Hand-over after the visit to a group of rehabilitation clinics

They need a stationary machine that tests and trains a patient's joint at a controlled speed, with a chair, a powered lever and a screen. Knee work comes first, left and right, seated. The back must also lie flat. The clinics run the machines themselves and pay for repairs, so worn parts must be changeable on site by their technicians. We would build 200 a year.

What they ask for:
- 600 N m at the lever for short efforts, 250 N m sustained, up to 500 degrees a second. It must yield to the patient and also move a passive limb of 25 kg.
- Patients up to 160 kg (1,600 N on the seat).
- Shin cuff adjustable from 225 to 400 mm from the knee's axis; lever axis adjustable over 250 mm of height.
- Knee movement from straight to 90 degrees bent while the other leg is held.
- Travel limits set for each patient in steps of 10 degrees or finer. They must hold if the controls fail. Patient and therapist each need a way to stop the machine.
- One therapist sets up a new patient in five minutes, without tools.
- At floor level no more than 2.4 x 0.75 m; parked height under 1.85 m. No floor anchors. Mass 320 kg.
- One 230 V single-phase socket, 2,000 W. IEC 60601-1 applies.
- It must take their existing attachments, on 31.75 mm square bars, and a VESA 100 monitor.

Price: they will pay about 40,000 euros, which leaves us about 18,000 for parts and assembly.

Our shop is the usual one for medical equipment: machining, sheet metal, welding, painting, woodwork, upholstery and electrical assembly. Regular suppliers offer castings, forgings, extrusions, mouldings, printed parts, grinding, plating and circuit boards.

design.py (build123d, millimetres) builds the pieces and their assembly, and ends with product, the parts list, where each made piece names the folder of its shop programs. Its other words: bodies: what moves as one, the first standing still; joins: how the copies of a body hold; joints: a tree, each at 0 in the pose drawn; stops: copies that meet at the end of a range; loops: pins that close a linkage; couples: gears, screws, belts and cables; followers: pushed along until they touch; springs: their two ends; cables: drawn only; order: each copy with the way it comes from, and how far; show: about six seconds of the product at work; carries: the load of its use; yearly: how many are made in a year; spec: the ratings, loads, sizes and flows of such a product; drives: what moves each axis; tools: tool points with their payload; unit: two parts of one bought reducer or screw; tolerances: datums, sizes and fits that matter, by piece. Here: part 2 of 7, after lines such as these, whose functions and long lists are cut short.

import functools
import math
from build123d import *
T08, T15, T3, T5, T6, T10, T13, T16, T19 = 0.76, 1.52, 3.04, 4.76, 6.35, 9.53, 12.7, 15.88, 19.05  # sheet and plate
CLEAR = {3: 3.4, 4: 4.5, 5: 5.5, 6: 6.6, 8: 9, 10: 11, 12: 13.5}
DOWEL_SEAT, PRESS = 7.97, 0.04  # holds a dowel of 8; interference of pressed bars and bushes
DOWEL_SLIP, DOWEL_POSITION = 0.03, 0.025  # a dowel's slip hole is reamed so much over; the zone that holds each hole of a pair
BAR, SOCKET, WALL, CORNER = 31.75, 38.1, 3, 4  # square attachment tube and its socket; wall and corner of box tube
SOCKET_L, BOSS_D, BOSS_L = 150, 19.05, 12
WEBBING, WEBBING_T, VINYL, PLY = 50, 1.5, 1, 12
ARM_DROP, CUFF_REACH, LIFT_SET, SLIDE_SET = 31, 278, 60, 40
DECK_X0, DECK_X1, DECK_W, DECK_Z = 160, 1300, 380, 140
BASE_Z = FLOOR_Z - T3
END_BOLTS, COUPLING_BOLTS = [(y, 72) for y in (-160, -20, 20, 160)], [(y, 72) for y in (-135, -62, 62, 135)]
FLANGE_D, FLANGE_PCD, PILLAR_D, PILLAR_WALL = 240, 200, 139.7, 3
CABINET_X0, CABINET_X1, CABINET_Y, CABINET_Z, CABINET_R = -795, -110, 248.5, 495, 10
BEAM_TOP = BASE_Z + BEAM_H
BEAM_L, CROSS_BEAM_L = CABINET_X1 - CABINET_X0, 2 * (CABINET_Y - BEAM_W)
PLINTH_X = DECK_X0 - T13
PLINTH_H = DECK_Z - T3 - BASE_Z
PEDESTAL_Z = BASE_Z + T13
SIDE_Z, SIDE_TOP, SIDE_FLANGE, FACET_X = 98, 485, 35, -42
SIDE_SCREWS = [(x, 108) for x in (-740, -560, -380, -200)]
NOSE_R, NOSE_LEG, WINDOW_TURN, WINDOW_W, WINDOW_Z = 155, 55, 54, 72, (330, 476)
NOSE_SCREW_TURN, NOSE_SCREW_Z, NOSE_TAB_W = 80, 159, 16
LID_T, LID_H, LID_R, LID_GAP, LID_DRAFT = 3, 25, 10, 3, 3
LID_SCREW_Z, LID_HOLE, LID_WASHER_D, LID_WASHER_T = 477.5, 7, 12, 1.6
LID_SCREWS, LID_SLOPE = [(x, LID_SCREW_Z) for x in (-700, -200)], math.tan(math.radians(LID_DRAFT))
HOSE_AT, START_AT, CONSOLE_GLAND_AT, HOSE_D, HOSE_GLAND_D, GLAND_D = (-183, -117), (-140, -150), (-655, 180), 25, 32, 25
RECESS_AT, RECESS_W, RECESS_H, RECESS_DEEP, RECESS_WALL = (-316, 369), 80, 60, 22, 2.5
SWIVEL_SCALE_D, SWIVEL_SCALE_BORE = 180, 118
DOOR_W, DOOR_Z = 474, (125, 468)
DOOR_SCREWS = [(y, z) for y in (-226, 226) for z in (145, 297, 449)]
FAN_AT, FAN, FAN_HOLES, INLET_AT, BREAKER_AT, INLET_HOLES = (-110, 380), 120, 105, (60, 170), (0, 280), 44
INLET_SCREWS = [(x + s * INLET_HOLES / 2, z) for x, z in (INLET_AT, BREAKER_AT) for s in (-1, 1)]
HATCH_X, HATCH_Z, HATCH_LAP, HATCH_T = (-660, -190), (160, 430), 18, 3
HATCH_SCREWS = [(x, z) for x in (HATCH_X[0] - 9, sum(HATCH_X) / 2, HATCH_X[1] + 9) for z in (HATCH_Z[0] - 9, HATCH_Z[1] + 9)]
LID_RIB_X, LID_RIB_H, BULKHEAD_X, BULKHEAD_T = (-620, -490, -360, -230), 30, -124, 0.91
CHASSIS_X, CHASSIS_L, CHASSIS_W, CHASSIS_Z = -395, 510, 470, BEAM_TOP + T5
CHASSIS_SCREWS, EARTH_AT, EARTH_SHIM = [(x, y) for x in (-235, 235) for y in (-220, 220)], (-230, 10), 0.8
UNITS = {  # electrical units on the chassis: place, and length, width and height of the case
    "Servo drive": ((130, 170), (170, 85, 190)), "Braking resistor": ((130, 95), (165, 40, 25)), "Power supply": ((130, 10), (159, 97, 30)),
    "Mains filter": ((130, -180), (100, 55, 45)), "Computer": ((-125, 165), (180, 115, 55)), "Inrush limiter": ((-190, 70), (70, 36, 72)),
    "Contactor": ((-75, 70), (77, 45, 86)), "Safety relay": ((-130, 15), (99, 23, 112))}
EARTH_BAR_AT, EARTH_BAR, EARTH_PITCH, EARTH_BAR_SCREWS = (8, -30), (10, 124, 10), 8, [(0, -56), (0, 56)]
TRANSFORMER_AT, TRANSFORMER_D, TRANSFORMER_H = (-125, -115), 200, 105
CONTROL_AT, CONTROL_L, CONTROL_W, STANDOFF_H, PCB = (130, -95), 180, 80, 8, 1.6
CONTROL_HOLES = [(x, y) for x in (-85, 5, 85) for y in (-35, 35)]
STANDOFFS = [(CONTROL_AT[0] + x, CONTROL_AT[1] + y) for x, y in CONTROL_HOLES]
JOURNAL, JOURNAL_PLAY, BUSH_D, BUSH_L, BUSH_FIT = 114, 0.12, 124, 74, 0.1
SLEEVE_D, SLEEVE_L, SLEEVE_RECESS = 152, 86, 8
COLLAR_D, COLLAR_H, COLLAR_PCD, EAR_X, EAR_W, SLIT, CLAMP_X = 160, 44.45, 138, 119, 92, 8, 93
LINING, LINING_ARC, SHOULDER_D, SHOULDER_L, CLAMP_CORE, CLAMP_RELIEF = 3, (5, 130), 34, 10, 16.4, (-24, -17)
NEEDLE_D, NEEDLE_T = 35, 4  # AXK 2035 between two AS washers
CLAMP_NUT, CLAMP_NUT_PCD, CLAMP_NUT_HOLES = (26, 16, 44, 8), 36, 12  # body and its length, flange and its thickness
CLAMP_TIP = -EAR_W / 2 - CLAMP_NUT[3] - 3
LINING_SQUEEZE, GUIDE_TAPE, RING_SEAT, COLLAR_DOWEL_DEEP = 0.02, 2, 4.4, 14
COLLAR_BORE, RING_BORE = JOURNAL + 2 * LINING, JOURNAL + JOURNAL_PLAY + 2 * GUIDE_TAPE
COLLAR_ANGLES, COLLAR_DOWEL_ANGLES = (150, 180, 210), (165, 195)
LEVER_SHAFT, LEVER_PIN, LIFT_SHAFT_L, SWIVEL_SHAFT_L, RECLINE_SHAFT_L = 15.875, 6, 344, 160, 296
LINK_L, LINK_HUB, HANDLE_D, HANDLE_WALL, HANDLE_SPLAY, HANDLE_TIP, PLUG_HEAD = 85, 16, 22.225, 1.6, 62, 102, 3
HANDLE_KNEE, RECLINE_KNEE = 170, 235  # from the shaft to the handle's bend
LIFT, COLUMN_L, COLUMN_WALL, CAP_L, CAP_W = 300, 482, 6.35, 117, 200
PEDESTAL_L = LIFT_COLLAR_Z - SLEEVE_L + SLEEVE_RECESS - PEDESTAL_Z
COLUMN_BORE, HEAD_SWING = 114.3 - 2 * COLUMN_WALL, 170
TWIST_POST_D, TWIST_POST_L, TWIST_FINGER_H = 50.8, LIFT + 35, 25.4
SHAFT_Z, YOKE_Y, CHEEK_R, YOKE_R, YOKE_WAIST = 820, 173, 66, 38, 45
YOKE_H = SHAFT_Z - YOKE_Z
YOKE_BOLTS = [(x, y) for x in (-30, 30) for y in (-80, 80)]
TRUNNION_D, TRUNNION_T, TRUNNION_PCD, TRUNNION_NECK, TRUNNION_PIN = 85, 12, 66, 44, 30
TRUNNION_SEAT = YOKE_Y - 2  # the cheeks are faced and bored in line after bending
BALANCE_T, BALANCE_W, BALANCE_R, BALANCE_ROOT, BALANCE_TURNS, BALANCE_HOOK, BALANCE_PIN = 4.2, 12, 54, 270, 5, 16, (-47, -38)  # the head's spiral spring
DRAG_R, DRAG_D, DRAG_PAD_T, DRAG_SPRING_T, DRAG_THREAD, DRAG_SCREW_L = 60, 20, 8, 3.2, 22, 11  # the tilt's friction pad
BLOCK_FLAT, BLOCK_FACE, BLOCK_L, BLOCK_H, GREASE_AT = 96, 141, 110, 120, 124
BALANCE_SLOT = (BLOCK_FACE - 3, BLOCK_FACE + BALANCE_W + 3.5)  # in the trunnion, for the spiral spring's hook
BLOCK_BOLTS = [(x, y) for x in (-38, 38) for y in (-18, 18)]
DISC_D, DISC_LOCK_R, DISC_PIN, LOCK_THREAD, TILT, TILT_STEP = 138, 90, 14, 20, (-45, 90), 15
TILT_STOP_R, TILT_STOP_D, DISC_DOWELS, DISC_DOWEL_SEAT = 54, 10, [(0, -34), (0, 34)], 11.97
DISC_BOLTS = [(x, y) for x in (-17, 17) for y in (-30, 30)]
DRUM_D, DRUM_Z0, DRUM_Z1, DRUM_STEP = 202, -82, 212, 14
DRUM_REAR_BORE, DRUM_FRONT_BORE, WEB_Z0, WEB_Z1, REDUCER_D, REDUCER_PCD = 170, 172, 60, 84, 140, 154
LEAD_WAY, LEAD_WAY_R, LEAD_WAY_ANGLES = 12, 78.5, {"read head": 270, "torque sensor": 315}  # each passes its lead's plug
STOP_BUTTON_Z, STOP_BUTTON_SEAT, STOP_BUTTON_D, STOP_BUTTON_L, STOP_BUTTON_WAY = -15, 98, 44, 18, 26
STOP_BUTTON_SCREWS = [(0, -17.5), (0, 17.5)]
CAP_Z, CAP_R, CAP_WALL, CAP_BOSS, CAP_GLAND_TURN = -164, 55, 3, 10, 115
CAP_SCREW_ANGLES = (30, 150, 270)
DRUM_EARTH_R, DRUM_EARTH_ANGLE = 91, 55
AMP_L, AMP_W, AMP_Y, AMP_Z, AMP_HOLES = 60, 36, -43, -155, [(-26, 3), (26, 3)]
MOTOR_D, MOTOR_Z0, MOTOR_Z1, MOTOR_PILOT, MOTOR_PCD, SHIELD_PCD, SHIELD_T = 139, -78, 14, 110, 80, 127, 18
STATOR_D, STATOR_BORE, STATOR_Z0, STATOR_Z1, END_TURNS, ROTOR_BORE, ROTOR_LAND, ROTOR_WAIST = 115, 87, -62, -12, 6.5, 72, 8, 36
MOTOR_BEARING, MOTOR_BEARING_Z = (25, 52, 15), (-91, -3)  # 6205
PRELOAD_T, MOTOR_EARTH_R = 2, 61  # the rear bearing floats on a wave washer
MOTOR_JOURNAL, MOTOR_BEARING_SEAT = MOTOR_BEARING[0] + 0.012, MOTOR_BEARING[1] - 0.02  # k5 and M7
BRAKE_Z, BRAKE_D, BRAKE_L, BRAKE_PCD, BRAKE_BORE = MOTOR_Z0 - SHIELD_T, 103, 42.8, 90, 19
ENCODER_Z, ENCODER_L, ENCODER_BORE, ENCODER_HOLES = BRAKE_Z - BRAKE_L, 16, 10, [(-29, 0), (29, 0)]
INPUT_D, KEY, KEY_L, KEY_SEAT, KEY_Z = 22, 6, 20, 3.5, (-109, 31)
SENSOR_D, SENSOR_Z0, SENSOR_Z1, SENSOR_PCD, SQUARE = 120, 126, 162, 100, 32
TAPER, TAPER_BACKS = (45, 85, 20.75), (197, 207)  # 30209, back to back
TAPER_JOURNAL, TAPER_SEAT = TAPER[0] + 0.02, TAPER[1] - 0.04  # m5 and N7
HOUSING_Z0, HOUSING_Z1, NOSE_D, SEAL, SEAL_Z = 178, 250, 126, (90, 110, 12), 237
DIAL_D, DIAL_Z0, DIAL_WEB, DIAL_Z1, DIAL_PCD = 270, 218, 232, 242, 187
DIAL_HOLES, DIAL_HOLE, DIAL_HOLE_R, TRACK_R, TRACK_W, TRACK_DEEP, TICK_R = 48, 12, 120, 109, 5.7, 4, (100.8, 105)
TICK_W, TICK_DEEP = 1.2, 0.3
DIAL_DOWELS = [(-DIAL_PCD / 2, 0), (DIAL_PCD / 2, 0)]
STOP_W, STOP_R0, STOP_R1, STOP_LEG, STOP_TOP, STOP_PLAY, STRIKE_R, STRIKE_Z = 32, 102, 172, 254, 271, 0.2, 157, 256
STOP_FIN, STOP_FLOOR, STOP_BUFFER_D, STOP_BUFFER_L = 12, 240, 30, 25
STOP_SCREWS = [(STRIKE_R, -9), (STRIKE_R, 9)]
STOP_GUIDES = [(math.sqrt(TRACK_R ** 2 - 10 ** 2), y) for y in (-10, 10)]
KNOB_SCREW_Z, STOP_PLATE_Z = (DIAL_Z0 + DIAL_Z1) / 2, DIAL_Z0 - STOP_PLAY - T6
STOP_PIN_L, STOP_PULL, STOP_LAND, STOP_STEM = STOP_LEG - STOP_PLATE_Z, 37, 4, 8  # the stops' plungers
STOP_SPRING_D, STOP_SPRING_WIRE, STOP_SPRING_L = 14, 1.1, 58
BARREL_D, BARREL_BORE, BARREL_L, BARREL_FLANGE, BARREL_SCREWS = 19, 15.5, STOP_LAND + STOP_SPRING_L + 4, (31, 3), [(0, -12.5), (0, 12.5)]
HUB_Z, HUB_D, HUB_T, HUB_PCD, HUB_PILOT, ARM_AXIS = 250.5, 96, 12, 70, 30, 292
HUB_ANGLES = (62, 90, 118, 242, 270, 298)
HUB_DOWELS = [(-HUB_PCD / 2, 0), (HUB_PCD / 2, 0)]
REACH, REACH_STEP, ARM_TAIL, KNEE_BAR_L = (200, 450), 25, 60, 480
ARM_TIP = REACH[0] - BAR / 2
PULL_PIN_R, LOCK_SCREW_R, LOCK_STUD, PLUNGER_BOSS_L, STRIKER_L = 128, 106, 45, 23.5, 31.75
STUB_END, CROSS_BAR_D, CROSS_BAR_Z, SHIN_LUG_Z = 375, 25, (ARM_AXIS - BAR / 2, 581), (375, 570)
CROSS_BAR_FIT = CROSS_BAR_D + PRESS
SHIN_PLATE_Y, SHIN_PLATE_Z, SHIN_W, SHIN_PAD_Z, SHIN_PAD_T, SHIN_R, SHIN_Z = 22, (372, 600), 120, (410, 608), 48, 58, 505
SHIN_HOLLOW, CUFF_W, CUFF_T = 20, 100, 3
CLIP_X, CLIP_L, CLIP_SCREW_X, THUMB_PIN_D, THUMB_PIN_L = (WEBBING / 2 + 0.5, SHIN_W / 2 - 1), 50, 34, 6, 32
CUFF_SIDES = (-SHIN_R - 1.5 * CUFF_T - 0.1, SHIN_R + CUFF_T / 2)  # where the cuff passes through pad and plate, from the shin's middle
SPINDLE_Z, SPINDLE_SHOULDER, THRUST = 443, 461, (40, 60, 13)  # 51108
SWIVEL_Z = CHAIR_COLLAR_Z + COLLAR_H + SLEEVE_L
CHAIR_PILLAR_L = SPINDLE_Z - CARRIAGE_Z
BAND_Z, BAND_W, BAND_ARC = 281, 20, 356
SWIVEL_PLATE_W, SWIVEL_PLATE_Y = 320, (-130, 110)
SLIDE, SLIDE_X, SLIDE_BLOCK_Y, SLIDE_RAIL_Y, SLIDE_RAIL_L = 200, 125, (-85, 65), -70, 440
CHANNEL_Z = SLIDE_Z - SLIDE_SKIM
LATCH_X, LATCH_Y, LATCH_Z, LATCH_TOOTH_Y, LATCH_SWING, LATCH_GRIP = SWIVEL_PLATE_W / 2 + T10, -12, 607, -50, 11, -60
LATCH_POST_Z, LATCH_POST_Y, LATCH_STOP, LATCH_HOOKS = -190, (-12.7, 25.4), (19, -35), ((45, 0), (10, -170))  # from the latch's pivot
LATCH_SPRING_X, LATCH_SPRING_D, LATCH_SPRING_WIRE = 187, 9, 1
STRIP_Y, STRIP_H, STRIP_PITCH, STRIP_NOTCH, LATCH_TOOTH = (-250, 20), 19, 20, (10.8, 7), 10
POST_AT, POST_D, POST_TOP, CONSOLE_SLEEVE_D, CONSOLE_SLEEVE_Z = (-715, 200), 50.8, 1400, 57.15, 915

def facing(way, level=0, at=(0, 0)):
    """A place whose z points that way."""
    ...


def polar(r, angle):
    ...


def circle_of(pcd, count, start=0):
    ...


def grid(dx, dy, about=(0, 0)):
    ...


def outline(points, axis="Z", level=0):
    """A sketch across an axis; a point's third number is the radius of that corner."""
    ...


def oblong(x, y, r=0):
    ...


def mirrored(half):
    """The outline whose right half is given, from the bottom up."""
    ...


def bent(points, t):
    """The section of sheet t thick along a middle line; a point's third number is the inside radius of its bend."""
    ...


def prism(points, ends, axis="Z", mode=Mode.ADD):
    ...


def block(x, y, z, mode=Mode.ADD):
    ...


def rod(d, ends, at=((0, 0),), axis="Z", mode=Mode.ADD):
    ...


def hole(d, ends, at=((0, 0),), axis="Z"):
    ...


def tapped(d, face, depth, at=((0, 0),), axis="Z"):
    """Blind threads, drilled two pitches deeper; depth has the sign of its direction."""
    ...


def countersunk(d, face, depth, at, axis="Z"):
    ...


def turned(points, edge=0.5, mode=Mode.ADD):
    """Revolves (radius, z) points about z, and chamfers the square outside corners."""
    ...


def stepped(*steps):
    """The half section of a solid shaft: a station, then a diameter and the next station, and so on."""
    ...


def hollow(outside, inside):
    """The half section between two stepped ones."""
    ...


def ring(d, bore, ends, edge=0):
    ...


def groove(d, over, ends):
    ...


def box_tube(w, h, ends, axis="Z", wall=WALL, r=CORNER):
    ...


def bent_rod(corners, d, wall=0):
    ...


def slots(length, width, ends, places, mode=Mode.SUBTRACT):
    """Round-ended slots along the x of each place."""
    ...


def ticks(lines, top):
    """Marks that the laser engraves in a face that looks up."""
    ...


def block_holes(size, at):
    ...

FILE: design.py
def make_plinth_front():
    with BuildPart() as front:
        block(DECK_W, (0, PLINTH_H), (0, T13))
        hole(10, (0, T13), [(y, z - BASE_Z) for y, z in COUPLING_BOLTS])
        for edges in ((-118, -79), (-45, 45), (79, 118)):
            prism(oblong(edges, (T16, PLINTH_H - T16), 10), (0, T13), mode=Mode.SUBTRACT)
    return front.part


def make_plinth_top():
    with BuildPart() as top:
        prism([(x, y) for y, x in mirrored([(CABINET_Y, CABINET_X1), (DECK_W / 2, PLINTH_X), (DECK_W / 2, DECK_X0)])], (0, T3))
        hole(FLANGE_D + 10, (0, T3))
    return top.part


def cabinet_side(side):
    """A side wall with its rear flange and the facet that runs to the nose."""
    y, rear = CABINET_Y + T15 / 2, CABINET_X0 - T15 / 2
    line = [(rear, side * (y - SIDE_FLANGE)), (rear, side * y, T15), (CABINET_X1 - 2, side * y, CABINET_R), (FACET_X, side * (NOSE_R + 0.53))]
    with BuildPart() as wall:
        prism(bent(line, T15), (SIDE_Z, SIDE_TOP))
        block((CABINET_X1 - 12, 0), 3 * y, (0, DECK_Z), Mode.SUBTRACT)
        block((CABINET_X0 - 10, CABINET_X0 + 10), 3 * y, (0, BEAM_TOP + 1), Mode.SUBTRACT)
        hole(CLEAR[5], 3 * y, SIDE_SCREWS, "Y")
        hole(CLEAR[4], 3 * y, LID_SCREWS, "Y")
        hole(CLEAR[4], (rear - T15, rear + T15), [p for p in DOOR_SCREWS if p[0] * side > 0], "X")
        if side < 0:
            slots(RECESS_W, RECESS_H, 3 * y, [facing("Y", 0, RECESS_AT)])
        else:
            prism(oblong(HATCH_X, HATCH_Z, 10), 3 * y, "Y", Mode.SUBTRACT)
            hole(CLEAR[4], 3 * y, HATCH_SCREWS, "Y")
    return wall.part


def make_near_side():
    return cabinet_side(-1)


def make_far_side():
    return cabinet_side(1)


def make_hatch():
    with BuildPart() as hatch:
        prism(oblong(*[(start - HATCH_LAP, end + HATCH_LAP) for start, end in (HATCH_X, HATCH_Z)], 9), (0, HATCH_T))
        hole(CLEAR[4], (0, HATCH_T), HATCH_SCREWS)
    return hatch.part


def make_lid_rib():
    with BuildPart() as rib:
        prism(mirrored([(CABINET_Y, -LID_RIB_H), (CABINET_Y, -LID_R, 2), (CABINET_Y - LID_R, 0, 2)]), T3)
    return rib.part


def make_bulkhead():
    """It shuts the electrics off from the nose and its windows, from the plinth's floor to the lid, which lies on its flange."""
    top, beam = CABINET_Z - LID_T - BULKHEAD_T / 2, CROSS_BEAM_L / 2 - 1
    with BuildPart() as wall:
        prism(mirrored([(beam, PEDESTAL_Z + 1, 2), (beam, BEAM_TOP + 1), (CABINET_Y, BEAM_TOP + 1), (CABINET_Y, SIDE_TOP)]), BULKHEAD_T, "X")
        prism(bent([(0, SIDE_TOP), (0, top, 2), (12, top)], BULKHEAD_T), 2 * (CABINET_Y - 5), "Y")
    return wall.part


def make_nose():
    r, middle = NOSE_R - T15 / 2, sum(WINDOW_Z) / 2 - DECK_Z
    with BuildPart() as nose:
        prism(bent([(-NOSE_LEG, -r), (r, -r, NOSE_R - T15), (r, r, NOSE_R - T15), (-NOSE_LEG, r)], T15), (0, SIDE_TOP - DECK_Z))
        slots(WINDOW_Z[1] - WINDOW_Z[0], WINDOW_W, 40, [Rot(0, 0, s * WINDOW_TURN) * Pos(r, 0, middle) * Rot(0, 90, 0) for s in (-1, 1)])
        for side in (-1, 1):
            with Locations(Rot(0, 0, side * NOSE_SCREW_TURN)):
                hole(CLEAR[5], (0, 2 * NOSE_R), [(0, NOSE_SCREW_Z - DECK_Z)], "X")
    return nose.part


def make_nose_tab():
    with BuildPart() as tab:
        prism(mirrored([(NOSE_TAB_W / 2, DECK_Z - NOSE_SCREW_Z), (NOSE_TAB_W / 2, 9, 4)]), (-T5, 0))
        hole(5, (-T5, 0))
    return tab.part


def lid_form(inset, floor):
    """The lid's solid form, inset from its outside."""
    grow = LID_GAP + LID_T - inset - floor * LID_SLOPE
    y, r, step = CABINET_Y + T15 + grow, NOSE_R + grow, 2 + grow / 2
    half = [(y, CABINET_X0 - T15 - grow - 4, 8 + grow), (y, CABINET_X1 - 2 + step, 13 + grow), (r, FACET_X + step + 1, 8 - grow), (r, r, r)]
    with BuildPart() as form:
        prism([(x, y, radius) for y, x, radius in mirrored(half)], (floor, LID_H - inset))
        draft(form.faces() - form.faces().filter_by(Plane.XY), Plane.XY.offset(floor), LID_DRAFT)
        fillet(form.edges().group_by(Axis.Z)[-1], LID_R - inset)
    return form.part


LID_HOLES = [(SWIVEL_SCALE_BORE + 2, (0, 0)), (POST_D + 2, POST_AT), (HOSE_GLAND_D + 0.4, HOSE_AT), (16.3, START_AT), (GLAND_D + 0.4, CONSOLE_GLAND_AT)]


def make_lid():
    with BuildPart() as lid:
        add(lid_form(0, 0))
        add(lid_form(LID_T, -1), mode=Mode.SUBTRACT)
        for d, at in LID_HOLES:
            hole(d, (LID_H - LID_T, LID_H), [at])
        hole(LID_HOLE, 3 * CABINET_Y, [(x, z - CABINET_Z + LID_H) for x, z in LID_SCREWS], "Y")
    return lid.part


def make_switch_recess():
    with BuildPart() as cup:
        slots(RECESS_W + 20, RECESS_H + 20, (0, RECESS_WALL), [Pos()], Mode.ADD)
        slots(RECESS_W + 2 * RECESS_WALL, RECESS_H + 2 * RECESS_WALL, (0, RECESS_DEEP + RECESS_WALL), [Pos()], Mode.ADD)
        slots(RECESS_W, RECESS_H, (0, RECESS_DEEP), [Pos()])
        hole(16.3, (0, 2 * RECESS_DEEP))
    return cup.part


SWIVEL_TICKS = [(polar(SWIVEL_SCALE_BORE / 2 + 2, a), polar(SWIVEL_SCALE_BORE / 2 + (18 if a % 30 == 0 else 10), a)) for a in range(0, 360, 5)]


def make_swivel_scale():
    with BuildPart() as scale_:
        ring(SWIVEL_SCALE_D, SWIVEL_SCALE_BORE, (0, T5))
        ticks(SWIVEL_TICKS, T5)
    return scale_.part


def make_door():
    with BuildPart() as door:
        prism(oblong(DOOR_W, DOOR_Z, 3), (0, T15))
        hole(CLEAR[4], (0, T15), DOOR_SCREWS + INLET_SCREWS + grid(FAN_HOLES, FAN_HOLES, FAN_AT))
        for at in (INLET_AT, BREAKER_AT):
            prism([(at[0] + x, at[1] + y, r) for x, y, r in oblong(33, 25, 1.5)], (0, T15), mode=Mode.SUBTRACT)
        slots(90, 6, (0, T15), [Pos(x, z + 12 * k) for x, z in (FAN_AT, (-110, 190), (110, 380)) for k in range(-3, 4)])
    return door.part


def unit_feet(name):
    (x, y), (length, _, _) = UNITS[name]
    return [(x + s * (length / 2 + 7), y) for s in (-1, 1)]


UNIT_SCREWS = [p for name in UNITS for p in unit_feet(name)]


def make_chassis():
    with BuildPart() as plate:
        prism(oblong(CHASSIS_L, CHASSIS_W, 5), (0, T5))
        hole(CLEAR[5], (0, T5), CHASSIS_SCREWS)
        hole(5, (0, T5), [EARTH_AT, *[(EARTH_BAR_AT[0] + x, EARTH_BAR_AT[1] + y) for x, y in EARTH_BAR_SCREWS]])
        hole(4, (0, T5), UNIT_SCREWS + grid(150, 150, TRANSFORMER_AT))
        hole(3, (0, T5), STANDOFFS)
    return plate.part


def make_control_board():
    with BuildPart() as board:
        block(CONTROL_L, CONTROL_W, (0, PCB))
        hole(3.2, (0, PCB), CONTROL_HOLES)
    return board.part


# ================================================================ lift column, clamp and levers
def make_pedestal():
    with BuildPart() as tube:
        ring(PILLAR_D, PILLAR_D - 2 * PILLAR_WALL, (0, PEDESTAL_L))
    return tube.part


COLLAR_BOLTS = [polar(COLLAR_PCD / 2, angle) for angle in COLLAR_ANGLES]
COLLAR_DOWELS = [polar(COLLAR_PCD / 2, angle) for angle in COLLAR_DOWEL_ANGLES]


def make_guide_sleeve():
    floor = SLEEVE_RECESS - SLEEVE_L
    with BuildPart() as sleeve:
        turned(hollow((-SLEEVE_L, SLEEVE_D, 0), (-SLEEVE_L, PILLAR_D + 0.5, floor, JOURNAL + 4, -BUSH_L, BUSH_D, 0)))
        tapped(8, 0, -18, COLLAR_BOLTS)
        hole(DOWEL_SEAT, (-COLLAR_DOWEL_DEEP, 0), COLLAR_DOWELS)
    return sleeve.part


def make_guide_bush():
    """Its bore closes by the interference when it is pressed in."""
    with BuildPart() as bush:
        ring(BUSH_D + BUSH_FIT, JOURNAL + JOURNAL_PLAY + BUSH_FIT, (0, BUSH_L), 1)
    return bush.part


def make_guide_ring():
    """The second guide, beyond the collar, which keeps the journal off the opened linings."""
    with BuildPart() as guide:
        ring(COLLAR_D, RING_BORE, (0, T13), 0.5)
        hole(CLEAR[8], (0, T13), COLLAR_BOLTS)
        hole(14, (RING_SEAT, T13), COLLAR_BOLTS)
        hole(8, (0, T13), COLLAR_DOWELS)
    return guide.part


CLAMP_NUT_SCREWS = circle_of(CLAMP_NUT_PCD, 2, 45)


def make_clamp_collar():
    bore = [(CLAMP_X, COLLAR_H / 2)]
    with BuildPart() as collar:
        with BuildSketch() as plan:
            Circle(COLLAR_D / 2)
            Rectangle(EAR_X, EAR_W, align=(Align.MIN, Align.CENTER))
            fillet(plan.vertices().filter_by(lambda v: abs(v.Y) > 1), 10)
        extrude(amount=COLLAR_H)
        hole(COLLAR_BORE, (0, COLLAR_H))
        block((0, EAR_X), SLIT, (0, COLLAR_H), Mode.SUBTRACT)
        hole(CLEAR[8], (0, COLLAR_H), COLLAR_BOLTS)
        hole(8, (0, COLLAR_H), COLLAR_DOWELS)
        hole(21, EAR_W, bore, "Y")
        hole(CLAMP_NUT[0], (EAR_W / 2 - CLAMP_NUT[1] - 0.5, EAR_W / 2), bore, "Y")
        tapped(4, EAR_W / 2, -10, [(CLAMP_X + x, COLLAR_H / 2 + z) for x, z in CLAMP_NUT_SCREWS], "Y")
    return collar.part


def make_clamp_nut():
    """It sets where the levers lock, and takes up the linings' wear: with its two screws out it is turned on, 30 degrees of the lever for each hole."""
    body, length, flange, thick = CLAMP_NUT
    with BuildPart() as nut:
        turned(stepped(-thick, flange, 0, body - 0.1, length))
        hole(20, (-thick, length))
        hole(CLEAR[4], (-thick, 0), circle_of(CLAMP_NUT_PCD, CLAMP_NUT_HOLES, 45))
    return nut.part


def lever_pins(length):
    return [(0, s * (length - T13) / 2) for s in (-1, 1)]


def clamp_screw(length):
    """M20, greased, across the collar's slit; its shoulder runs on a needle bearing, and each end takes a lever."""
    shoulder = EAR_W / 2 + NEEDLE_T
    with BuildPart() as screw_:
        turned(stepped(-length / 2, LEVER_SHAFT, CLAMP_TIP, 20, shoulder, SHOULDER_D, shoulder + SHOULDER_L, LEVER_SHAFT, length / 2), 1)
        groove(CLAMP_CORE, 20, CLAMP_RELIEF)
        hole(LEVER_PIN, 2 * LEVER_SHAFT, lever_pins(length), "X")
    return screw_.part


def make_lift_clamp_screw():
    return clamp_screw(LIFT_SHAFT_L)


def make_swivel_clamp_screw():
    return clamp_screw(SWIVEL_SHAFT_L)


def make_lever_link():
    with BuildPart() as link:
        prism(oblong(2 * LINK_HUB, (-LINK_L - 10, LINK_HUB), LINK_HUB), (0, T13))
        hole(16, (0, T13))
        hole(LEVER_PIN, 3 * LINK_HUB, [(0, T13 / 2)], "X")
    return link.part


def handle_path(knee):
    down, out = polar(HANDLE_TIP, HANDLE_SPLAY)
    return [(0, -58, 0), (0, -knee, 0, 55), (0, -knee - down, out)]


HANDLE_PATH, RECLINE_PATH = handle_path(HANDLE_KNEE), handle_path(RECLINE_KNEE)


def make_lever_handle():
    with BuildPart() as handle:
        bent_rod(HANDLE_PATH, HANDLE_D, HANDLE_WALL)
    return handle.part


def make_recline_handle():
    with BuildPart() as handle:
        bent_rod(RECLINE_PATH, HANDLE_D, HANDLE_WALL)
    return handle.part


COLUMN_TICKS = [(COLUMN_L - 45 - 10 * k, 16 if k % 5 == 0 else 9) for k in range(LIFT // 10 + 1)]


def make_lift_column():
    with BuildPart() as column:
        ring(JOURNAL, COLUMN_BORE, (0, COLUMN_L))
        for z, width in COLUMN_TICKS:  # the height scale
            block((math.sqrt(JOURNAL ** 2 - width ** 2) / 2, JOURNAL), 30, (z - TICK_W / 2, z + TICK_W / 2), Mode.SUBTRACT)
    return column.part


def make_twist_post():
    """Its finger meets a strip in the column at any height, so that the head can't wind up the hose."""
    with BuildPart() as post:
        ring(TWIST_POST_D, TWIST_POST_D - 2 * WALL, (0, TWIST_POST_L))
    return post.part


def make_twist_finger():
    with BuildPart() as finger:
        block((TWIST_POST_D / 2, COLUMN_BORE / 2 - 1.5), T10, (-TWIST_FINGER_H, 0))
    return finger.part


def make_twist_strip():
    wall = math.sqrt(COLUMN_BORE ** 2 - T5 ** 2) / 2
    with BuildPart() as strip:
        block((wall - T10, wall), T5, (5, TWIST_POST_L + 5))
    return strip.part


def make_column_cap():
    with BuildPart() as cap:
        prism(oblong(CAP_L, CAP_W, 8), (0, T13))
        hole(10, (0, T13), YOKE_BOLTS)
        hole(CLEAR[8], (0, T13))
    return cap.part


# ================================================================ yoke and head
TRUNNION_BOLTS = circle_of(TRUNNION_PCD, 6, 30)


def yoke_blank():
    y, reach = YOKE_Y - T19 / 2, YOKE_Y - T19 - YOKE_R - 4
    waist = (reach ** 2 + (CHEEK_R - YOKE_WAIST) ** 2) / (2 * (CHEEK_R - YOKE_WAIST))
    with BuildPart() as yoke:
        prism(bent([(-y, YOKE_H + CHEEK_R), (-y, T19 / 2, YOKE_R), (y, T19 / 2, YOKE_R), (y, YOKE_H + CHEEK_R)], T19), 2 * CHEEK_R, "X")
        prism([(CHEEK_R, -1), (CHEEK_R, YOKE_H + CHEEK_R, CHEEK_R), (-CHEEK_R, YOKE_H + CHEEK_R, CHEEK_R), (-CHEEK_R, -1)], 3 * YOKE_Y, "Y", Mode.INTERSECT)
        hole(2 * waist, (0, T19), [(s * (YOKE_WAIST + waist), 0) for s in (-1, 1)])  # room for the drum when it looks down
        hole(CLEAR[10], (0, T19), YOKE_BOLTS)
        hole(30, (0, T19))
        hole(TRUNNION_NECK - 4, 3 * YOKE_Y, [(0, YOKE_H)], "Y")
    return yoke.part


def make_yoke():
    with BuildPart() as yoke:
        add(yoke_blank())
        hole(TRUNNION_NECK, 3 * YOKE_Y, [(0, YOKE_H)], "Y")
        for side in (-1, 1):
            hole(TRUNNION_D + 2, (side * TRUNNION_SEAT, side * YOKE_Y), [(0, YOKE_H)], "Y")
        hole(DRAG_THREAD - 1.5, (0, YOKE_Y), [(0, YOKE_H - DRAG_R)], "Y")
        hole(DRAG_THREAD, (YOKE_Y - DRAG_SCREW_L - 2, YOKE_Y), [(0, YOKE_H - DRAG_R)], "Y")
        hole(6, 3 * YOKE_Y, [(x, YOKE_H + z) for x, z in TRUNNION_BOLTS], "Y")
        hole(LOCK_THREAD, (0, YOKE_Y), [(0, YOKE_H - DISC_LOCK_R)], "Y")
        hole(TILT_STOP_D, (0, YOKE_Y), [(0, YOKE_H + TILT_STOP_R)], "Y")
    return yoke.part


def make_trunnion():
    top = TRUNNION_SEAT + TRUNNION_T
    with BuildPart() as trunnion:
        turned(stepped(BLOCK_FACE - 23, TRUNNION_PIN - 0.05, BLOCK_FACE + 2.1, TRUNNION_NECK - 0.03, TRUNNION_SEAT, TRUNNION_D, top), 1)
        hole(CLEAR[6], (TRUNNION_SEAT, top), TRUNNION_BOLTS)
        hole(11, (top - 6.5, top), TRUNNION_BOLTS)
        slots(BALANCE_SLOT[1] - BALANCE_SLOT[0], BALANCE_T + 0.3, (BALANCE_HOOK, TRUNNION_NECK), [Rot(0, 0, BALANCE_ROOT) * Pos(0, 0, sum(BALANCE_SLOT) / 2) * Rot(0, 90, 0)])
    return trunnion.part


def make_trunnion_block():
    with BuildPart() as block_:
        prism(mirrored([(BLOCK_H / 2, 70), (BLOCK_H / 2, 100, 30), (BLOCK_H / 2 - 12, BLOCK_FACE, 6)]), BLOCK_L, "X")
        with BuildPart(mode=Mode.SUBTRACT):  # the saddle, with its flat
            rod(DRUM_D + 0.4, BLOCK_L, axis="X")
            block(BLOCK_L, DRUM_D, (BLOCK_FLAT, DRUM_D), Mode.SUBTRACT)
        fillet(block_.edges().filter_by(Axis.X).group_by(Axis.Z)[0], 1)
        hole(TRUNNION_PIN + 4, (BLOCK_FACE - 27, BLOCK_FACE))
        hole(CLEAR[10], (BLOCK_FLAT, BLOCK_FACE), BLOCK_BOLTS)
        hole(17, (BLOCK_FLAT + 24, BLOCK_FACE), BLOCK_BOLTS)
        tapped(8, BLOCK_FACE, -14, DISC_BOLTS)
        hole(DISC_DOWEL_SEAT, (BLOCK_FACE - 15, BLOCK_FACE), DISC_DOWELS)
        hole(DOWEL_SEAT, (BLOCK_FACE - 18, BLOCK_FACE), [BALANCE_PIN])
        hole(4, (0, BLOCK_L), [(0, GREASE_AT)], "X")
        tapped(8, BLOCK_L / 2, -10, [(0, GREASE_AT)], "X")
    return block_.part


DISC_HOLES = [polar(DISC_LOCK_R, 90 + angle) for angle in range(TILT[0], TILT[1] + 1, TILT_STEP)]


def make_lock_disc():
    with BuildPart() as disc:
        with BuildSketch() as plan:
            Circle(DISC_LOCK_R + 17)
            Polygon((0, 0), *[polar(4 * DISC_LOCK_R, 90 + angle) for angle in (TILT[0] - 12, sum(TILT) / 2, TILT[1] + 12)], align=None, mode=Mode.INTERSECT)
            Circle(DISC_D / 2)
            fillet([v for v in plan.vertices() if abs(v.Y) > 1], 8)
            Circle(TRUNNION_NECK / 2 + 1, mode=Mode.SUBTRACT)
            SlotArc(Edge.make_circle(TILT_STOP_R, start_angle=270 + TILT[0] + 0.2, end_angle=270 + TILT[1] - 0.2), TILT_STOP_D + 0.4, mode=Mode.SUBTRACT)
        extrude(amount=T10)
        hole(DISC_PIN, (0, T10), DISC_HOLES)
        hole(12 + DOWEL_SLIP, (0, T10), DISC_DOWELS)
        countersunk(8, T10, -T10, DISC_BOLTS)
    return disc.part


TOMMY_AT = YOKE_Y + 33


def make_tilt_lock_screw():
    with BuildPart() as screw_:
        turned(stepped(BLOCK_FACE + 1, DISC_PIN - 0.1, BLOCK_FACE + T10, LOCK_THREAD, YOKE_Y + 4, 16.5, YOKE_Y + 10, 25, TOMMY_AT + 10), 1)
        hole(8, 30, [(0, TOMMY_AT)], "X")
    return screw_.part


DIAL_BOLTS = circle_of(DIAL_PCD, 6, 30)
REDUCER_BOLTS = circle_of(REDUCER_PCD, 8, 22.5)
LEAD_WAYS = [polar(LEAD_WAY_R, angle) for angle in LEAD_WAY_ANGLES.values()]
CAP_SCREW_Z = DRUM_Z0 + DRUM_STEP / 2


def make_drum():
    with BuildPart() as drum:
        turned(hollow((DRUM_Z0, DRUM_D - 8, DRUM_Z0 + DRUM_STEP, DRUM_D, DRUM_Z1), (DRUM_Z0, DRUM_REAR_BORE, WEB_Z0, REDUCER_D, WEB_Z1, DRUM_FRONT_BORE, DRUM_Z1)))
        for side in (-1, 1):  # seats of the trunnion blocks
            block((side * BLOCK_FLAT, side * DRUM_D), DRUM_D, BLOCK_L + 0.4, Mode.SUBTRACT)
        hole(10, DRUM_D, [(y, z) for z, y in BLOCK_BOLTS], "X")
        hole(STOP_BUTTON_D + 6, (STOP_BUTTON_SEAT, DRUM_D), [(0, STOP_BUTTON_Z)], "Y")
        hole(STOP_BUTTON_WAY, (0, DRUM_D), [(0, STOP_BUTTON_Z)], "Y")
        tapped(3, STOP_BUTTON_SEAT, -7, [(x, STOP_BUTTON_Z + z) for x, z in STOP_BUTTON_SCREWS], "Y")
        tapped(8, WEB_Z1, -15, REDUCER_BOLTS)
        hole(LEAD_WAY, (WEB_Z0, WEB_Z1), LEAD_WAYS)
        tapped(6, DRUM_Z1, -17, DIAL_BOLTS)
        hole(8, (DRUM_Z1 - 15, DRUM_Z1), DIAL_DOWELS)
        tapped(5, DRUM_Z0, 11, [polar(DRUM_EARTH_R, DRUM_EARTH_ANGLE)])
        for angle in CAP_SCREW_ANGLES:
            with Locations(Rot(0, 0, angle)):
                tapped(4, DRUM_D / 2 - 4, -9, [(0, CAP_SCREW_Z)], "X")
    return drum.part


def make_button_plate():
    """The stop button is fitted to it on the bench, with its lead, which plugs in under the rear cap."""
    with BuildPart() as plate:
        ring(STOP_BUTTON_D, 16.2, (0, T3))
        hole(CLEAR[3], (0, T3), STOP_BUTTON_SCREWS)
    return plate.part


CAP_GLAND = Rot(0, 0, CAP_GLAND_TURN) * Pos(DRUM_D / 2 - CAP_R, 0, CAP_Z + CAP_R) * Rot(0, 155, 0) * Pos(0, 0, CAP_R + 1)


def make_rear_cap():
    r, lip = DRUM_D / 2, DRUM_Z0 + DRUM_STEP
    with BuildPart() as cap:
        turned([(0, CAP_Z), (r, CAP_Z, CAP_R), (r, lip), (r - 3.8, lip), (r - 3.8, DRUM_Z0 - 4), (r - CAP_WALL, DRUM_Z0 - 6), (r - CAP_WALL, CAP_Z + CAP_WALL, CAP_R - CAP_WALL), (0, CAP_Z + CAP_WALL)], 0)
        with Locations(CAP_GLAND):
            rod(46, (-CAP_BOSS, 0))
            hole(HOSE_GLAND_D + 0.4, 30)
        slots(56, 3, (CAP_Z, CAP_Z + CAP_WALL), [Pos(0, y) for y in range(-12, 31, 7)])  # vents behind and below
        slots(26, 3, (r - 10, r + 1), [Rot(0, 0, angle) * facing("+X", 0, (0, DRUM_Z0 - 22)) * Rot(0, 0, 90) for angle in range(246, 295, 4)])
        rod(7, (CAP_Z + 1, AMP_Z), [(x, AMP_Y + y) for x, y in AMP_HOLES])
        hole(1.8, (AMP_Z - 6, AMP_Z), [(x, AMP_Y + y) for x, y in AMP_HOLES])
        for angle in CAP_SCREW_ANGLES:
            with Locations(Rot(0, 0, angle)):
                hole(CLEAR[4], (r - 10, r + 1), [(0, CAP_SCREW_Z)], "X")
    return cap.part

def make_amplifier_board():
    with BuildPart() as board:
        block(AMP_L, AMP_W, (0, PCB))
        hole(3.2, (0, PCB), AMP_HOLES)
    return board.part


MOTOR_BOLTS = circle_of(MOTOR_PCD, 4, 45)
SHIELD_BOLTS = circle_of(SHIELD_PCD, 4, 45)
BRAKE_BOLTS = circle_of(BRAKE_PCD, 3, 90)
MOTOR_BOLT_Z, PHASE_R, PHASE_ANGLES = 7, 54, (99, 107, 115, 123)
RIBS, RIB_Z, RIB_PITCH, RIB_GAP, RIB_D = 6, -56, 10, 4, 133


def make_motor_case():
    seat = MOTOR_BEARING_Z[1]
    with BuildPart() as case:
        turned(hollow((MOTOR_Z0, MOTOR_D, MOTOR_Z1, MOTOR_PILOT - 0.04, MOTOR_Z1 + 3.8),
                      (MOTOR_Z0, STATOR_D + 0.06, STATOR_Z1, STATOR_D - 4, seat, MOTOR_BEARING_SEAT, seat + MOTOR_BEARING[2], 44, MOTOR_Z1 + 3.8)))
        for k in range(RIBS):
            groove(RIB_D, MOTOR_D, (RIB_Z + k * RIB_PITCH, RIB_Z + k * RIB_PITCH + RIB_GAP))
        hole(CLEAR[8], (seat, MOTOR_Z1 + 4), MOTOR_BOLTS)
        hole(14, (seat, MOTOR_BOLT_Z), MOTOR_BOLTS)
        tapped(5, MOTOR_Z0, 14, SHIELD_BOLTS)
    return case.part


def make_end_shield():
    with BuildPart() as shield:
        turned(hollow((BRAKE_Z, MOTOR_D, MOTOR_Z0, STATOR_D, MOTOR_Z0 + 3), (BRAKE_Z, 44, MOTOR_BEARING_Z[0] - PRELOAD_T, MOTOR_BEARING[1] + 0.02, MOTOR_Z0 + 3)))
        hole(CLEAR[5], (BRAKE_Z, MOTOR_Z0), SHIELD_BOLTS)
        tapped(5, BRAKE_Z, 10, BRAKE_BOLTS + [(MOTOR_EARTH_R, 0)])
        hole(4, (BRAKE_Z, MOTOR_Z0 + 3), [polar(PHASE_R, angle) for angle in PHASE_ANGLES])
    return shield.part


def make_rotor_shaft():
    """The magnet ring sits on two narrow lands, which keeps the inertia low."""
    rear, front = MOTOR_BEARING_Z
    with BuildPart() as shaft:
        turned(stepped(ENCODER_Z - ENCODER_L, ENCODER_BORE - 0.03, BRAKE_Z - 27, BRAKE_BORE - 0.02, rear - 1, MOTOR_JOURNAL, rear + MOTOR_BEARING[2], 32, STATOR_Z0, ROTOR_BORE - 0.04,
                       STATOR_Z1, ROTOR_BORE + 4, STATOR_Z1 + 3, 32, front, MOTOR_JOURNAL, MOTOR_Z1, INPUT_D - 0.02, 45))
        groove(ROTOR_WAIST, ROTOR_BORE, (STATOR_Z0 + ROTOR_LAND, STATOR_Z1 - ROTOR_LAND))
        for z, d in zip(KEY_Z, (BRAKE_BORE, INPUT_D)):
            slots(KEY_L, KEY, (d / 2 - KEY_SEAT, d), [Pos(0, 0, z) * Rot(0, 90, 0)])
    return shaft.part


READ_HEAD_SCREWS = [polar(49, angle) for angle in (-100, -80)]


def make_bearing_housing():
    with BuildPart() as housing:
        turned(hollow((HOUSING_Z0, 110, DRUM_Z1 - 5, DRUM_FRONT_BORE - 0.08, DRUM_Z1, DRUM_D, DIAL_WEB, NOSE_D, HOUSING_Z1),
                      (HOUSING_Z0, TAPER_SEAT, TAPER_BACKS[0], 74, TAPER_BACKS[1], TAPER_SEAT, 228, 100, SEAL_Z, SEAL[1], HOUSING_Z1)), 0.8)
        hole(CLEAR[6], (DRUM_Z1, DIAL_WEB), DIAL_BOLTS)
        hole(8 + DOWEL_SLIP, (DRUM_Z1, DIAL_WEB), DIAL_DOWELS)
        tapped(3, HOUSING_Z0, 8, READ_HEAD_SCREWS)
    return housing.part


HUB_BOLTS = [polar(HUB_PCD / 2, angle) for angle in HUB_ANGLES]
NUT_Z = TAPER_BACKS[0] - TAPER[2]
SQUARE_Z, SHAFT_FLANGE_Z = 134, 234


def make_output_shaft():
    with BuildPart() as shaft:
        turned(stepped(SQUARE_Z, 42, SENSOR_Z1 + 1, TAPER[0], NUT_Z - 1, 42.5, NUT_Z + 2, TAPER_JOURNAL, TAPER_BACKS[1] + TAPER[2], 56, SHAFT_FLANGE_Z, SEAL[0], HUB_Z, HUB_PILOT - 0.04, HUB_Z + 5))
        with BuildPart(mode=Mode.SUBTRACT):  # the square that the torque sensor drives
            rod(50, (SQUARE_Z, SENSOR_Z1 + 0.4))
            block(SQUARE, SQUARE, (SQUARE_Z, SENSOR_Z1 + 1), Mode.SUBTRACT)
        hole(8, (SHAFT_FLANGE_Z, HUB_Z), HUB_BOLTS)
        hole(10, (HUB_Z - 12, HUB_Z), HUB_DOWELS)
    return shaft.part


DIAL_ANGLES = [360 * (k + 0.5) / DIAL_HOLES for k in range(DIAL_HOLES)]


def make_dial():
    with BuildPart() as dial:
        turned(hollow((DIAL_Z0, DIAL_D, DIAL_Z1), (DIAL_Z0, DRUM_D + 1, DIAL_WEB, NOSE_D + 0.1, DIAL_Z1)), 0.8)
        groove(DIAL_D - 4, DIAL_D, (DIAL_Z0 + 8, DIAL_Z1 - 8))
        turned(hollow((DIAL_Z1 - TRACK_DEEP, 2 * TRACK_R + TRACK_W, DIAL_Z1), (DIAL_Z1 - TRACK_DEEP, 2 * TRACK_R - TRACK_W, DIAL_Z1)), 0, Mode.SUBTRACT)  # the stops' track
        hole(DIAL_HOLE, (DIAL_Z0, DIAL_Z1), [polar(DIAL_HOLE_R, angle) for angle in DIAL_ANGLES])
        countersunk(6, DIAL_Z1, DIAL_WEB - DIAL_Z1, DIAL_BOLTS)
        hole(8 + DOWEL_SLIP, (DIAL_WEB, DIAL_WEB + 6), DIAL_DOWELS)
        slots(TICK_R[1] - TICK_R[0] + TICK_W, TICK_W, (DIAL_Z1 - TICK_DEEP, DIAL_Z1), [Rot(0, 0, angle) * Pos(sum(TICK_R) / 2, 0) for angle in DIAL_ANGLES])
    return dial.part


def make_range_stop():
    """A blow is taken by the pin and by the hollow face on the dial's rim; the knob only takes out the play.
    The controller ends each stroke 5 degrees short. Should it fail at full speed, the limiter lets the rotor go, and lever and gears bring 35 J at most:
    the buffer gives 12 mm at 15 kN, and sensor and reducer see under 1,500 N m."""
    rim, rear, front = DIAL_D / 2 + STOP_PLAY, DIAL_Z0 - STOP_PLAY, DIAL_Z1 + STOP_PLAY
    with BuildPart() as stop:
        prism([(STOP_R0, rear), (STOP_R1, rear), (STOP_R1, STOP_TOP), (rim + 4, STOP_TOP), (rim + 4, STOP_LEG), (STOP_R0, STOP_LEG)], STOP_W, "Y")
        hole(2 * rim, (rear, front))
        hole(DIAL_HOLE, (front, STOP_LEG), [(DIAL_HOLE_R, 0)])
        hole(5, (front, STOP_LEG), STOP_GUIDES)
        tapped(6, rear, 12, STOP_SCREWS)
        hole(8, (STOP_R0, STOP_R1), [(0, KNOB_SCREW_Z)], "X")
        for side in (-1, 1):
            prism(oblong((rim + 4, 2 * STOP_R1), (STOP_FLOOR, 2 * STOP_TOP), 6.5), (side * STOP_FIN / 2, side * STOP_W), "Y", Mode.SUBTRACT)
        hole(8, STOP_W, [(STRIKE_R, STRIKE_Z)], "Y")
    return stop.part


def make_stop_plate():
    with BuildPart() as plate:
        prism(oblong((STOP_R0 + 3, STOP_R1), STOP_W, 3), (0, T6))
        hole(DIAL_HOLE, (0, T6), [(DIAL_HOLE_R, 0)])
        hole(CLEAR[6], (0, T6), STOP_SCREWS)
        hole(3, (0, T6), [(DIAL_HOLE_R + x, y) for x, y in BARREL_SCREWS])
    return plate.part


def make_stop_pin():
    """A captive plunger. Its spring drives it through plate, dial and stop at the next hole; when it is home, its tip is flush with the stop's front."""
    with BuildPart() as pin:
        turned(stepped(-STOP_PIN_L, DIAL_HOLE - 0.1, 0, BARREL_BORE - 0.5, STOP_LAND, 11, STOP_LAND + STOP_SPRING_L - STOP_PULL, STOP_STEM, BARREL_L + 0.5), 0.6)
        tapped(5, BARREL_L + 0.5, -12)
    return pin.part


def make_stop_barrel():
    flange, thick = BARREL_FLANGE
    with BuildPart() as barrel:
        turned(stepped(0, flange, thick, BARREL_D, BARREL_L))
        hole(BARREL_BORE, (0, STOP_LAND + STOP_SPRING_L))
        hole(STOP_STEM + 0.2, (0, BARREL_L))
        hole(CLEAR[3], (0, thick), BARREL_SCREWS)
    return barrel.part


def make_stop_spring():
    with BuildPart() as spring:
        ring(STOP_SPRING_D, STOP_SPRING_D - 2 * STOP_SPRING_WIRE, (0, STOP_SPRING_L))
    return spring.part


# ================================================================ input arm and knee lever: x along the lever, z along the output axis
def make_arm_hub():
    top = ARM_AXIS - SOCKET / 2 - HUB_Z
    with BuildPart() as hub:
        ring(HUB_D, HUB_PILOT, (0, top), 0.5)
        for side in (-1, 1):
            block(HUB_D, (side * SOCKET / 2, side * HUB_D), (HUB_T, top), Mode.SUBTRACT)
        hole(CLEAR[8], (0, HUB_T), HUB_BOLTS)
        hole(10 + DOWEL_SLIP, (0, 10), HUB_DOWELS)
    return hub.part


def make_arm_socket():
    with BuildPart() as socket:
        box_tube(SOCKET, SOCKET, (-ARM_TAIL, ARM_TIP), "X")
        hole(16.5, (-SOCKET, 0), [(PULL_PIN_R, 0)], "Y")
        hole(CLEAR[10], (0, SOCKET), [(LOCK_SCREW_R, 0)])
    return socket.part


def make_striker():
    with BuildPart() as striker:
        block(STRIKER_L, T19, (DIAL_Z1 + 1 - ARM_AXIS + SOCKET / 2, 0))
    return striker.part


def make_plunger_boss():
    with BuildPart() as boss:
        ring(25.4, 16, (0, PLUNGER_BOSS_L))
    return boss.part


def make_lock_boss():
    with BuildPart() as boss:
        ring(22.225, 10, (0, BOSS_L))
    return boss.part


def make_knee_bar():
    with BuildPart() as bar:
        box_tube(BAR, BAR, (BAR / 2 - KNEE_BAR_L, -BAR / 2), "X")
        hole(8.1, (-BAR, 0), [(PULL_PIN_R - CUFF_REACH + REACH_STEP * k, 0) for k in range(-7, 4)], "Y")
    return bar.part


def make_knee_stub():
    """Solid, across the end of the knee bar, so that the cuff's load only twists their weld; the cross bar is pressed right through it and has no weld."""
    with BuildPart() as stub:
        prism(oblong(BAR, BAR, 2), (0, STUB_END - CROSS_BAR_Z[0]))
        hole(CROSS_BAR_D, (0, STUB_END - CROSS_BAR_Z[0]))
    return stub.part


def make_cross_bar():
    with BuildPart() as bar:
        turned(stepped(0, CROSS_BAR_FIT, CROSS_BAR_Z[1] - CROSS_BAR_Z[0]), 1)
        tapped(10, CROSS_BAR_Z[1] - CROSS_BAR_Z[0], -20)
    return bar.part


def make_shin_lug():
    with BuildPart() as lug:
        prism([(19, SHIN_PLATE_Y), (-19, SHIN_PLATE_Y), (-19, -19, 19), (19, -19, 19)], (0, T10))
        hole(CROSS_BAR_D + 0.4, (0, T10))
    return lug.part


THUMB_PIN = Rot(0, 0, -ARM_DROP) * facing("-Y", -CROSS_BAR_D / 2 - 0.5, (0, T10 / 2))


def make_shin_collar():
    """The lug next to the knee bar, with the hole for the pin by which a thumb turns the pad."""
    with BuildPart() as collar:
        add(make_shin_lug())
        with Locations(THUMB_PIN):
            hole(THUMB_PIN_D, (-2, THUMB_PIN_L))
    return collar.part


def make_cuff_clip():
    """One on each side of the cuff, which they keep in the middle of the plate."""
    with BuildPart() as clip:
        prism(oblong(CLIP_X, CLIP_L, 2), (0, T3))
        hole(CLEAR[5], (0, T3), [(CLIP_SCREW_X, 0)])
    return clip.part


def make_shin_plate():
    with BuildPart() as plate:
        tongue = SHIN_PLATE_Z[1] - SHIN_PAD_Z[0]
        prism(mirrored([(SHIN_W / 2, 0, 14), (SHIN_W / 2, tongue, 14), (20, tongue, 10), (20, SHIN_PLATE_Z[1] - SHIN_PLATE_Z[0], 2)]), (0, T6))
        slots(WEBBING + 9, 9, (0, T6), [Pos(0, SHIN_PLATE_Z[1] - SHIN_Z - z) for z in CUFF_SIDES])
        hole(5, (0, T6), [(s * CLIP_SCREW_X, SHIN_PLATE_Z[1] - SHIN_Z) for s in (-1, 1)])
    return plate.part


def make_shin_pad():
    """Self-skinned foam, hollowed for the shin."""
    with BuildPart() as cushion:
        prism(oblong((0, SHIN_PAD_T), (SHIN_PAD_Z[0] - SHIN_Z, SHIN_PAD_Z[1] - SHIN_Z), 0), SHIN_W, "X")
        fillet(cushion.edges().filter_by(Axis.Y), 22)
        fillet(cushion.edges().group_by(Axis.Y)[-1], 14)
        hole(2 * SHIN_R, 2 * SHIN_W, [(SHIN_PAD_T - SHIN_HOLLOW + SHIN_R, 0)], "X")
        slots(WEBBING + 6, 6, 4 * SHIN_PAD_T, [facing("+Y", 0, (0, z)) for z in CUFF_SIDES])
    return cushion.part


def band(r, t, width, arc):
    """A strip rolled to the inside radius r, with its gap toward -x."""
    revolve(Rot(0, 0, -arc / 2) * outline(oblong((r, r + t), width), "Y"), Axis.Z, arc)


def make_cuff():
    """Padded webbing round the back of the plate; its two ends lap over the shin on hook-and-loop tape."""
    (near, far), middle, face = CUFF_SIDES, T6 + SHIN_PAD_T - SHIN_HOLLOW + SHIN_R, T6 + SHIN_PAD_T
    under, over, wide = middle + far, middle - near, -near - CUFF_T / 2
    line = [(middle - 10, -far), (under, -far, SHIN_R), (under, far, SHIN_R), (-CUFF_T / 2, far, CUFF_T), (-CUFF_T / 2, near, CUFF_T), (over, near, wide), (over, -near, wide), (middle - 10, -near)]
    with BuildPart() as cuff:
        prism(bent(line, CUFF_T), CUFF_W, "X")
        prism(mirrored([(WEBBING / 2, -10), (WEBBING / 2, face + 2), (CUFF_W / 2, face + 20), (CUFF_W / 2, over + 10)]), 3 * over, mode=Mode.INTERSECT)
    return cuff.part


# ================================================================ chair column and swivel
def make_chair_pillar():
    with BuildPart() as tube:
        ring(PILLAR_D, PILLAR_D - 2 * PILLAR_WALL, (0, CHAIR_PILLAR_L))
    return tube.part


def make_spindle():
    seat, top = SWIVEL_Z - THRUST[2] - SPINDLE_Z, SWIVEL_Z + T13 + 0.3 - SPINDLE_Z
    with BuildPart() as spindle:
        turned([(48, seat - 20), (48, -10), *stepped(-10, PILLAR_D - 2 * PILLAR_WALL - 0.4, 0, PILLAR_D, SPINDLE_SHOULDER - SPINDLE_Z, JOURNAL, seat, THRUST[0] - 0.02, top)[1:], (0, seat - 20)], 1)
        tapped(10, top, -22)
    return spindle.part


def make_keeper():
    with BuildPart() as keeper:
        ring(THRUST[1], CLEAR[10], (0, T5))
    return keeper.part


BAND_TICKS = [(angle, 12 if angle % 30 == 0 else 7) for angle in range(-175, 180, 5)]


def make_degree_band():
    with BuildPart() as scale_:
        band(PILLAR_D / 2 + 0.05, T08, BAND_W, BAND_ARC)
        add([Rot(0, 0, angle) * Solid.make_box(1, 0.4, high, Plane((PILLAR_D / 2 + T08 - 0.2, -0.2, BAND_W / 2 - 1 - high))) for angle, high in BAND_TICKS], mode=Mode.SUBTRACT)
    return scale_.part


SLIDE_BLOCKS = [(s * SLIDE_X, y) for s in (-1, 1) for y in SLIDE_BLOCK_Y]
SLIDE_BLOCK_HOLES = [(x, y) for y, x in block_holes(20, [(y, x) for x, y in SLIDE_BLOCKS])]


def make_swivel_plate():
    with BuildPart() as plate:
        prism(oblong(SWIVEL_PLATE_W, SWIVEL_PLATE_Y, 6), (0, T13))
        for edge in ((-200, -85), (85, 200)):
            prism(oblong(150, edge, 25), (0, T13), mode=Mode.SUBTRACT)
        hole(THRUST[0] + 1, (0, T13))
        hole(CLEAR[5], (0, T13), SLIDE_BLOCK_HOLES)
        hole(14, (0, T13), [(SWIVEL_PLATE_W / 2, LATCH_Y)])
    return plate.part


def make_latch_post():
    with BuildPart() as post:
        block((-T10, 0), LATCH_POST_Y, (LATCH_POST_Z, SWIVEL_Z + T13 - LATCH_Z))
        hole(8, 2 * T10, axis="X")
        hole(6, 2 * T10, [LATCH_STOP], "X")
        hole(5, 2 * T10, LATCH_HOOKS[1:], "X")
    return post.part


def flank(offset, z):
    """A point on a flank of the latch's tooth, from its pivot; the flanks lean square to the line from there."""
    middle = CHANNEL_Z - STRIP_H + STRIP_NOTCH[1] / 2 - LATCH_Z
    return (LATCH_TOOTH_Y + offset - (z - middle) * middle / LATCH_TOOTH_Y, z)


def make_slide_latch():
    under, half = CHANNEL_Z - STRIP_H - LATCH_Z, LATCH_TOOTH / 2
    tip = under + STRIP_NOTCH[1] - 0.6
    with BuildPart() as latch:
        prism([(-9, LATCH_GRIP - 10, 8), (9, LATCH_GRIP - 10, 8), (9, -12, 3), (LATCH_HOOKS[0][0] + 8, -7, 6), (LATCH_HOOKS[0][0] + 8, 7, 6), (0, 14, 20), (*flank(half, under - 1.2), 1), (*flank(half, tip), 1),
               (*flank(-half, tip), 1), (*flank(-half, 0), 5), (-9, -12, 3)], (0, T10), "X")
        hole(10.1, 3 * T10, axis="X")
        hole(8, 3 * T10, [(0, LATCH_GRIP)], "X")
        hole(5, 3 * T10, LATCH_HOOKS[:1], "X")
    return latch.part


LATCH_SPRING_L = math.dist(*LATCH_HOOKS) - 5


def make_latch_spring():
    with BuildPart() as spring:
        ring(LATCH_SPRING_D, LATCH_SPRING_D - 2 * LATCH_SPRING_WIRE, (0, LATCH_SPRING_L))
    return spring.part
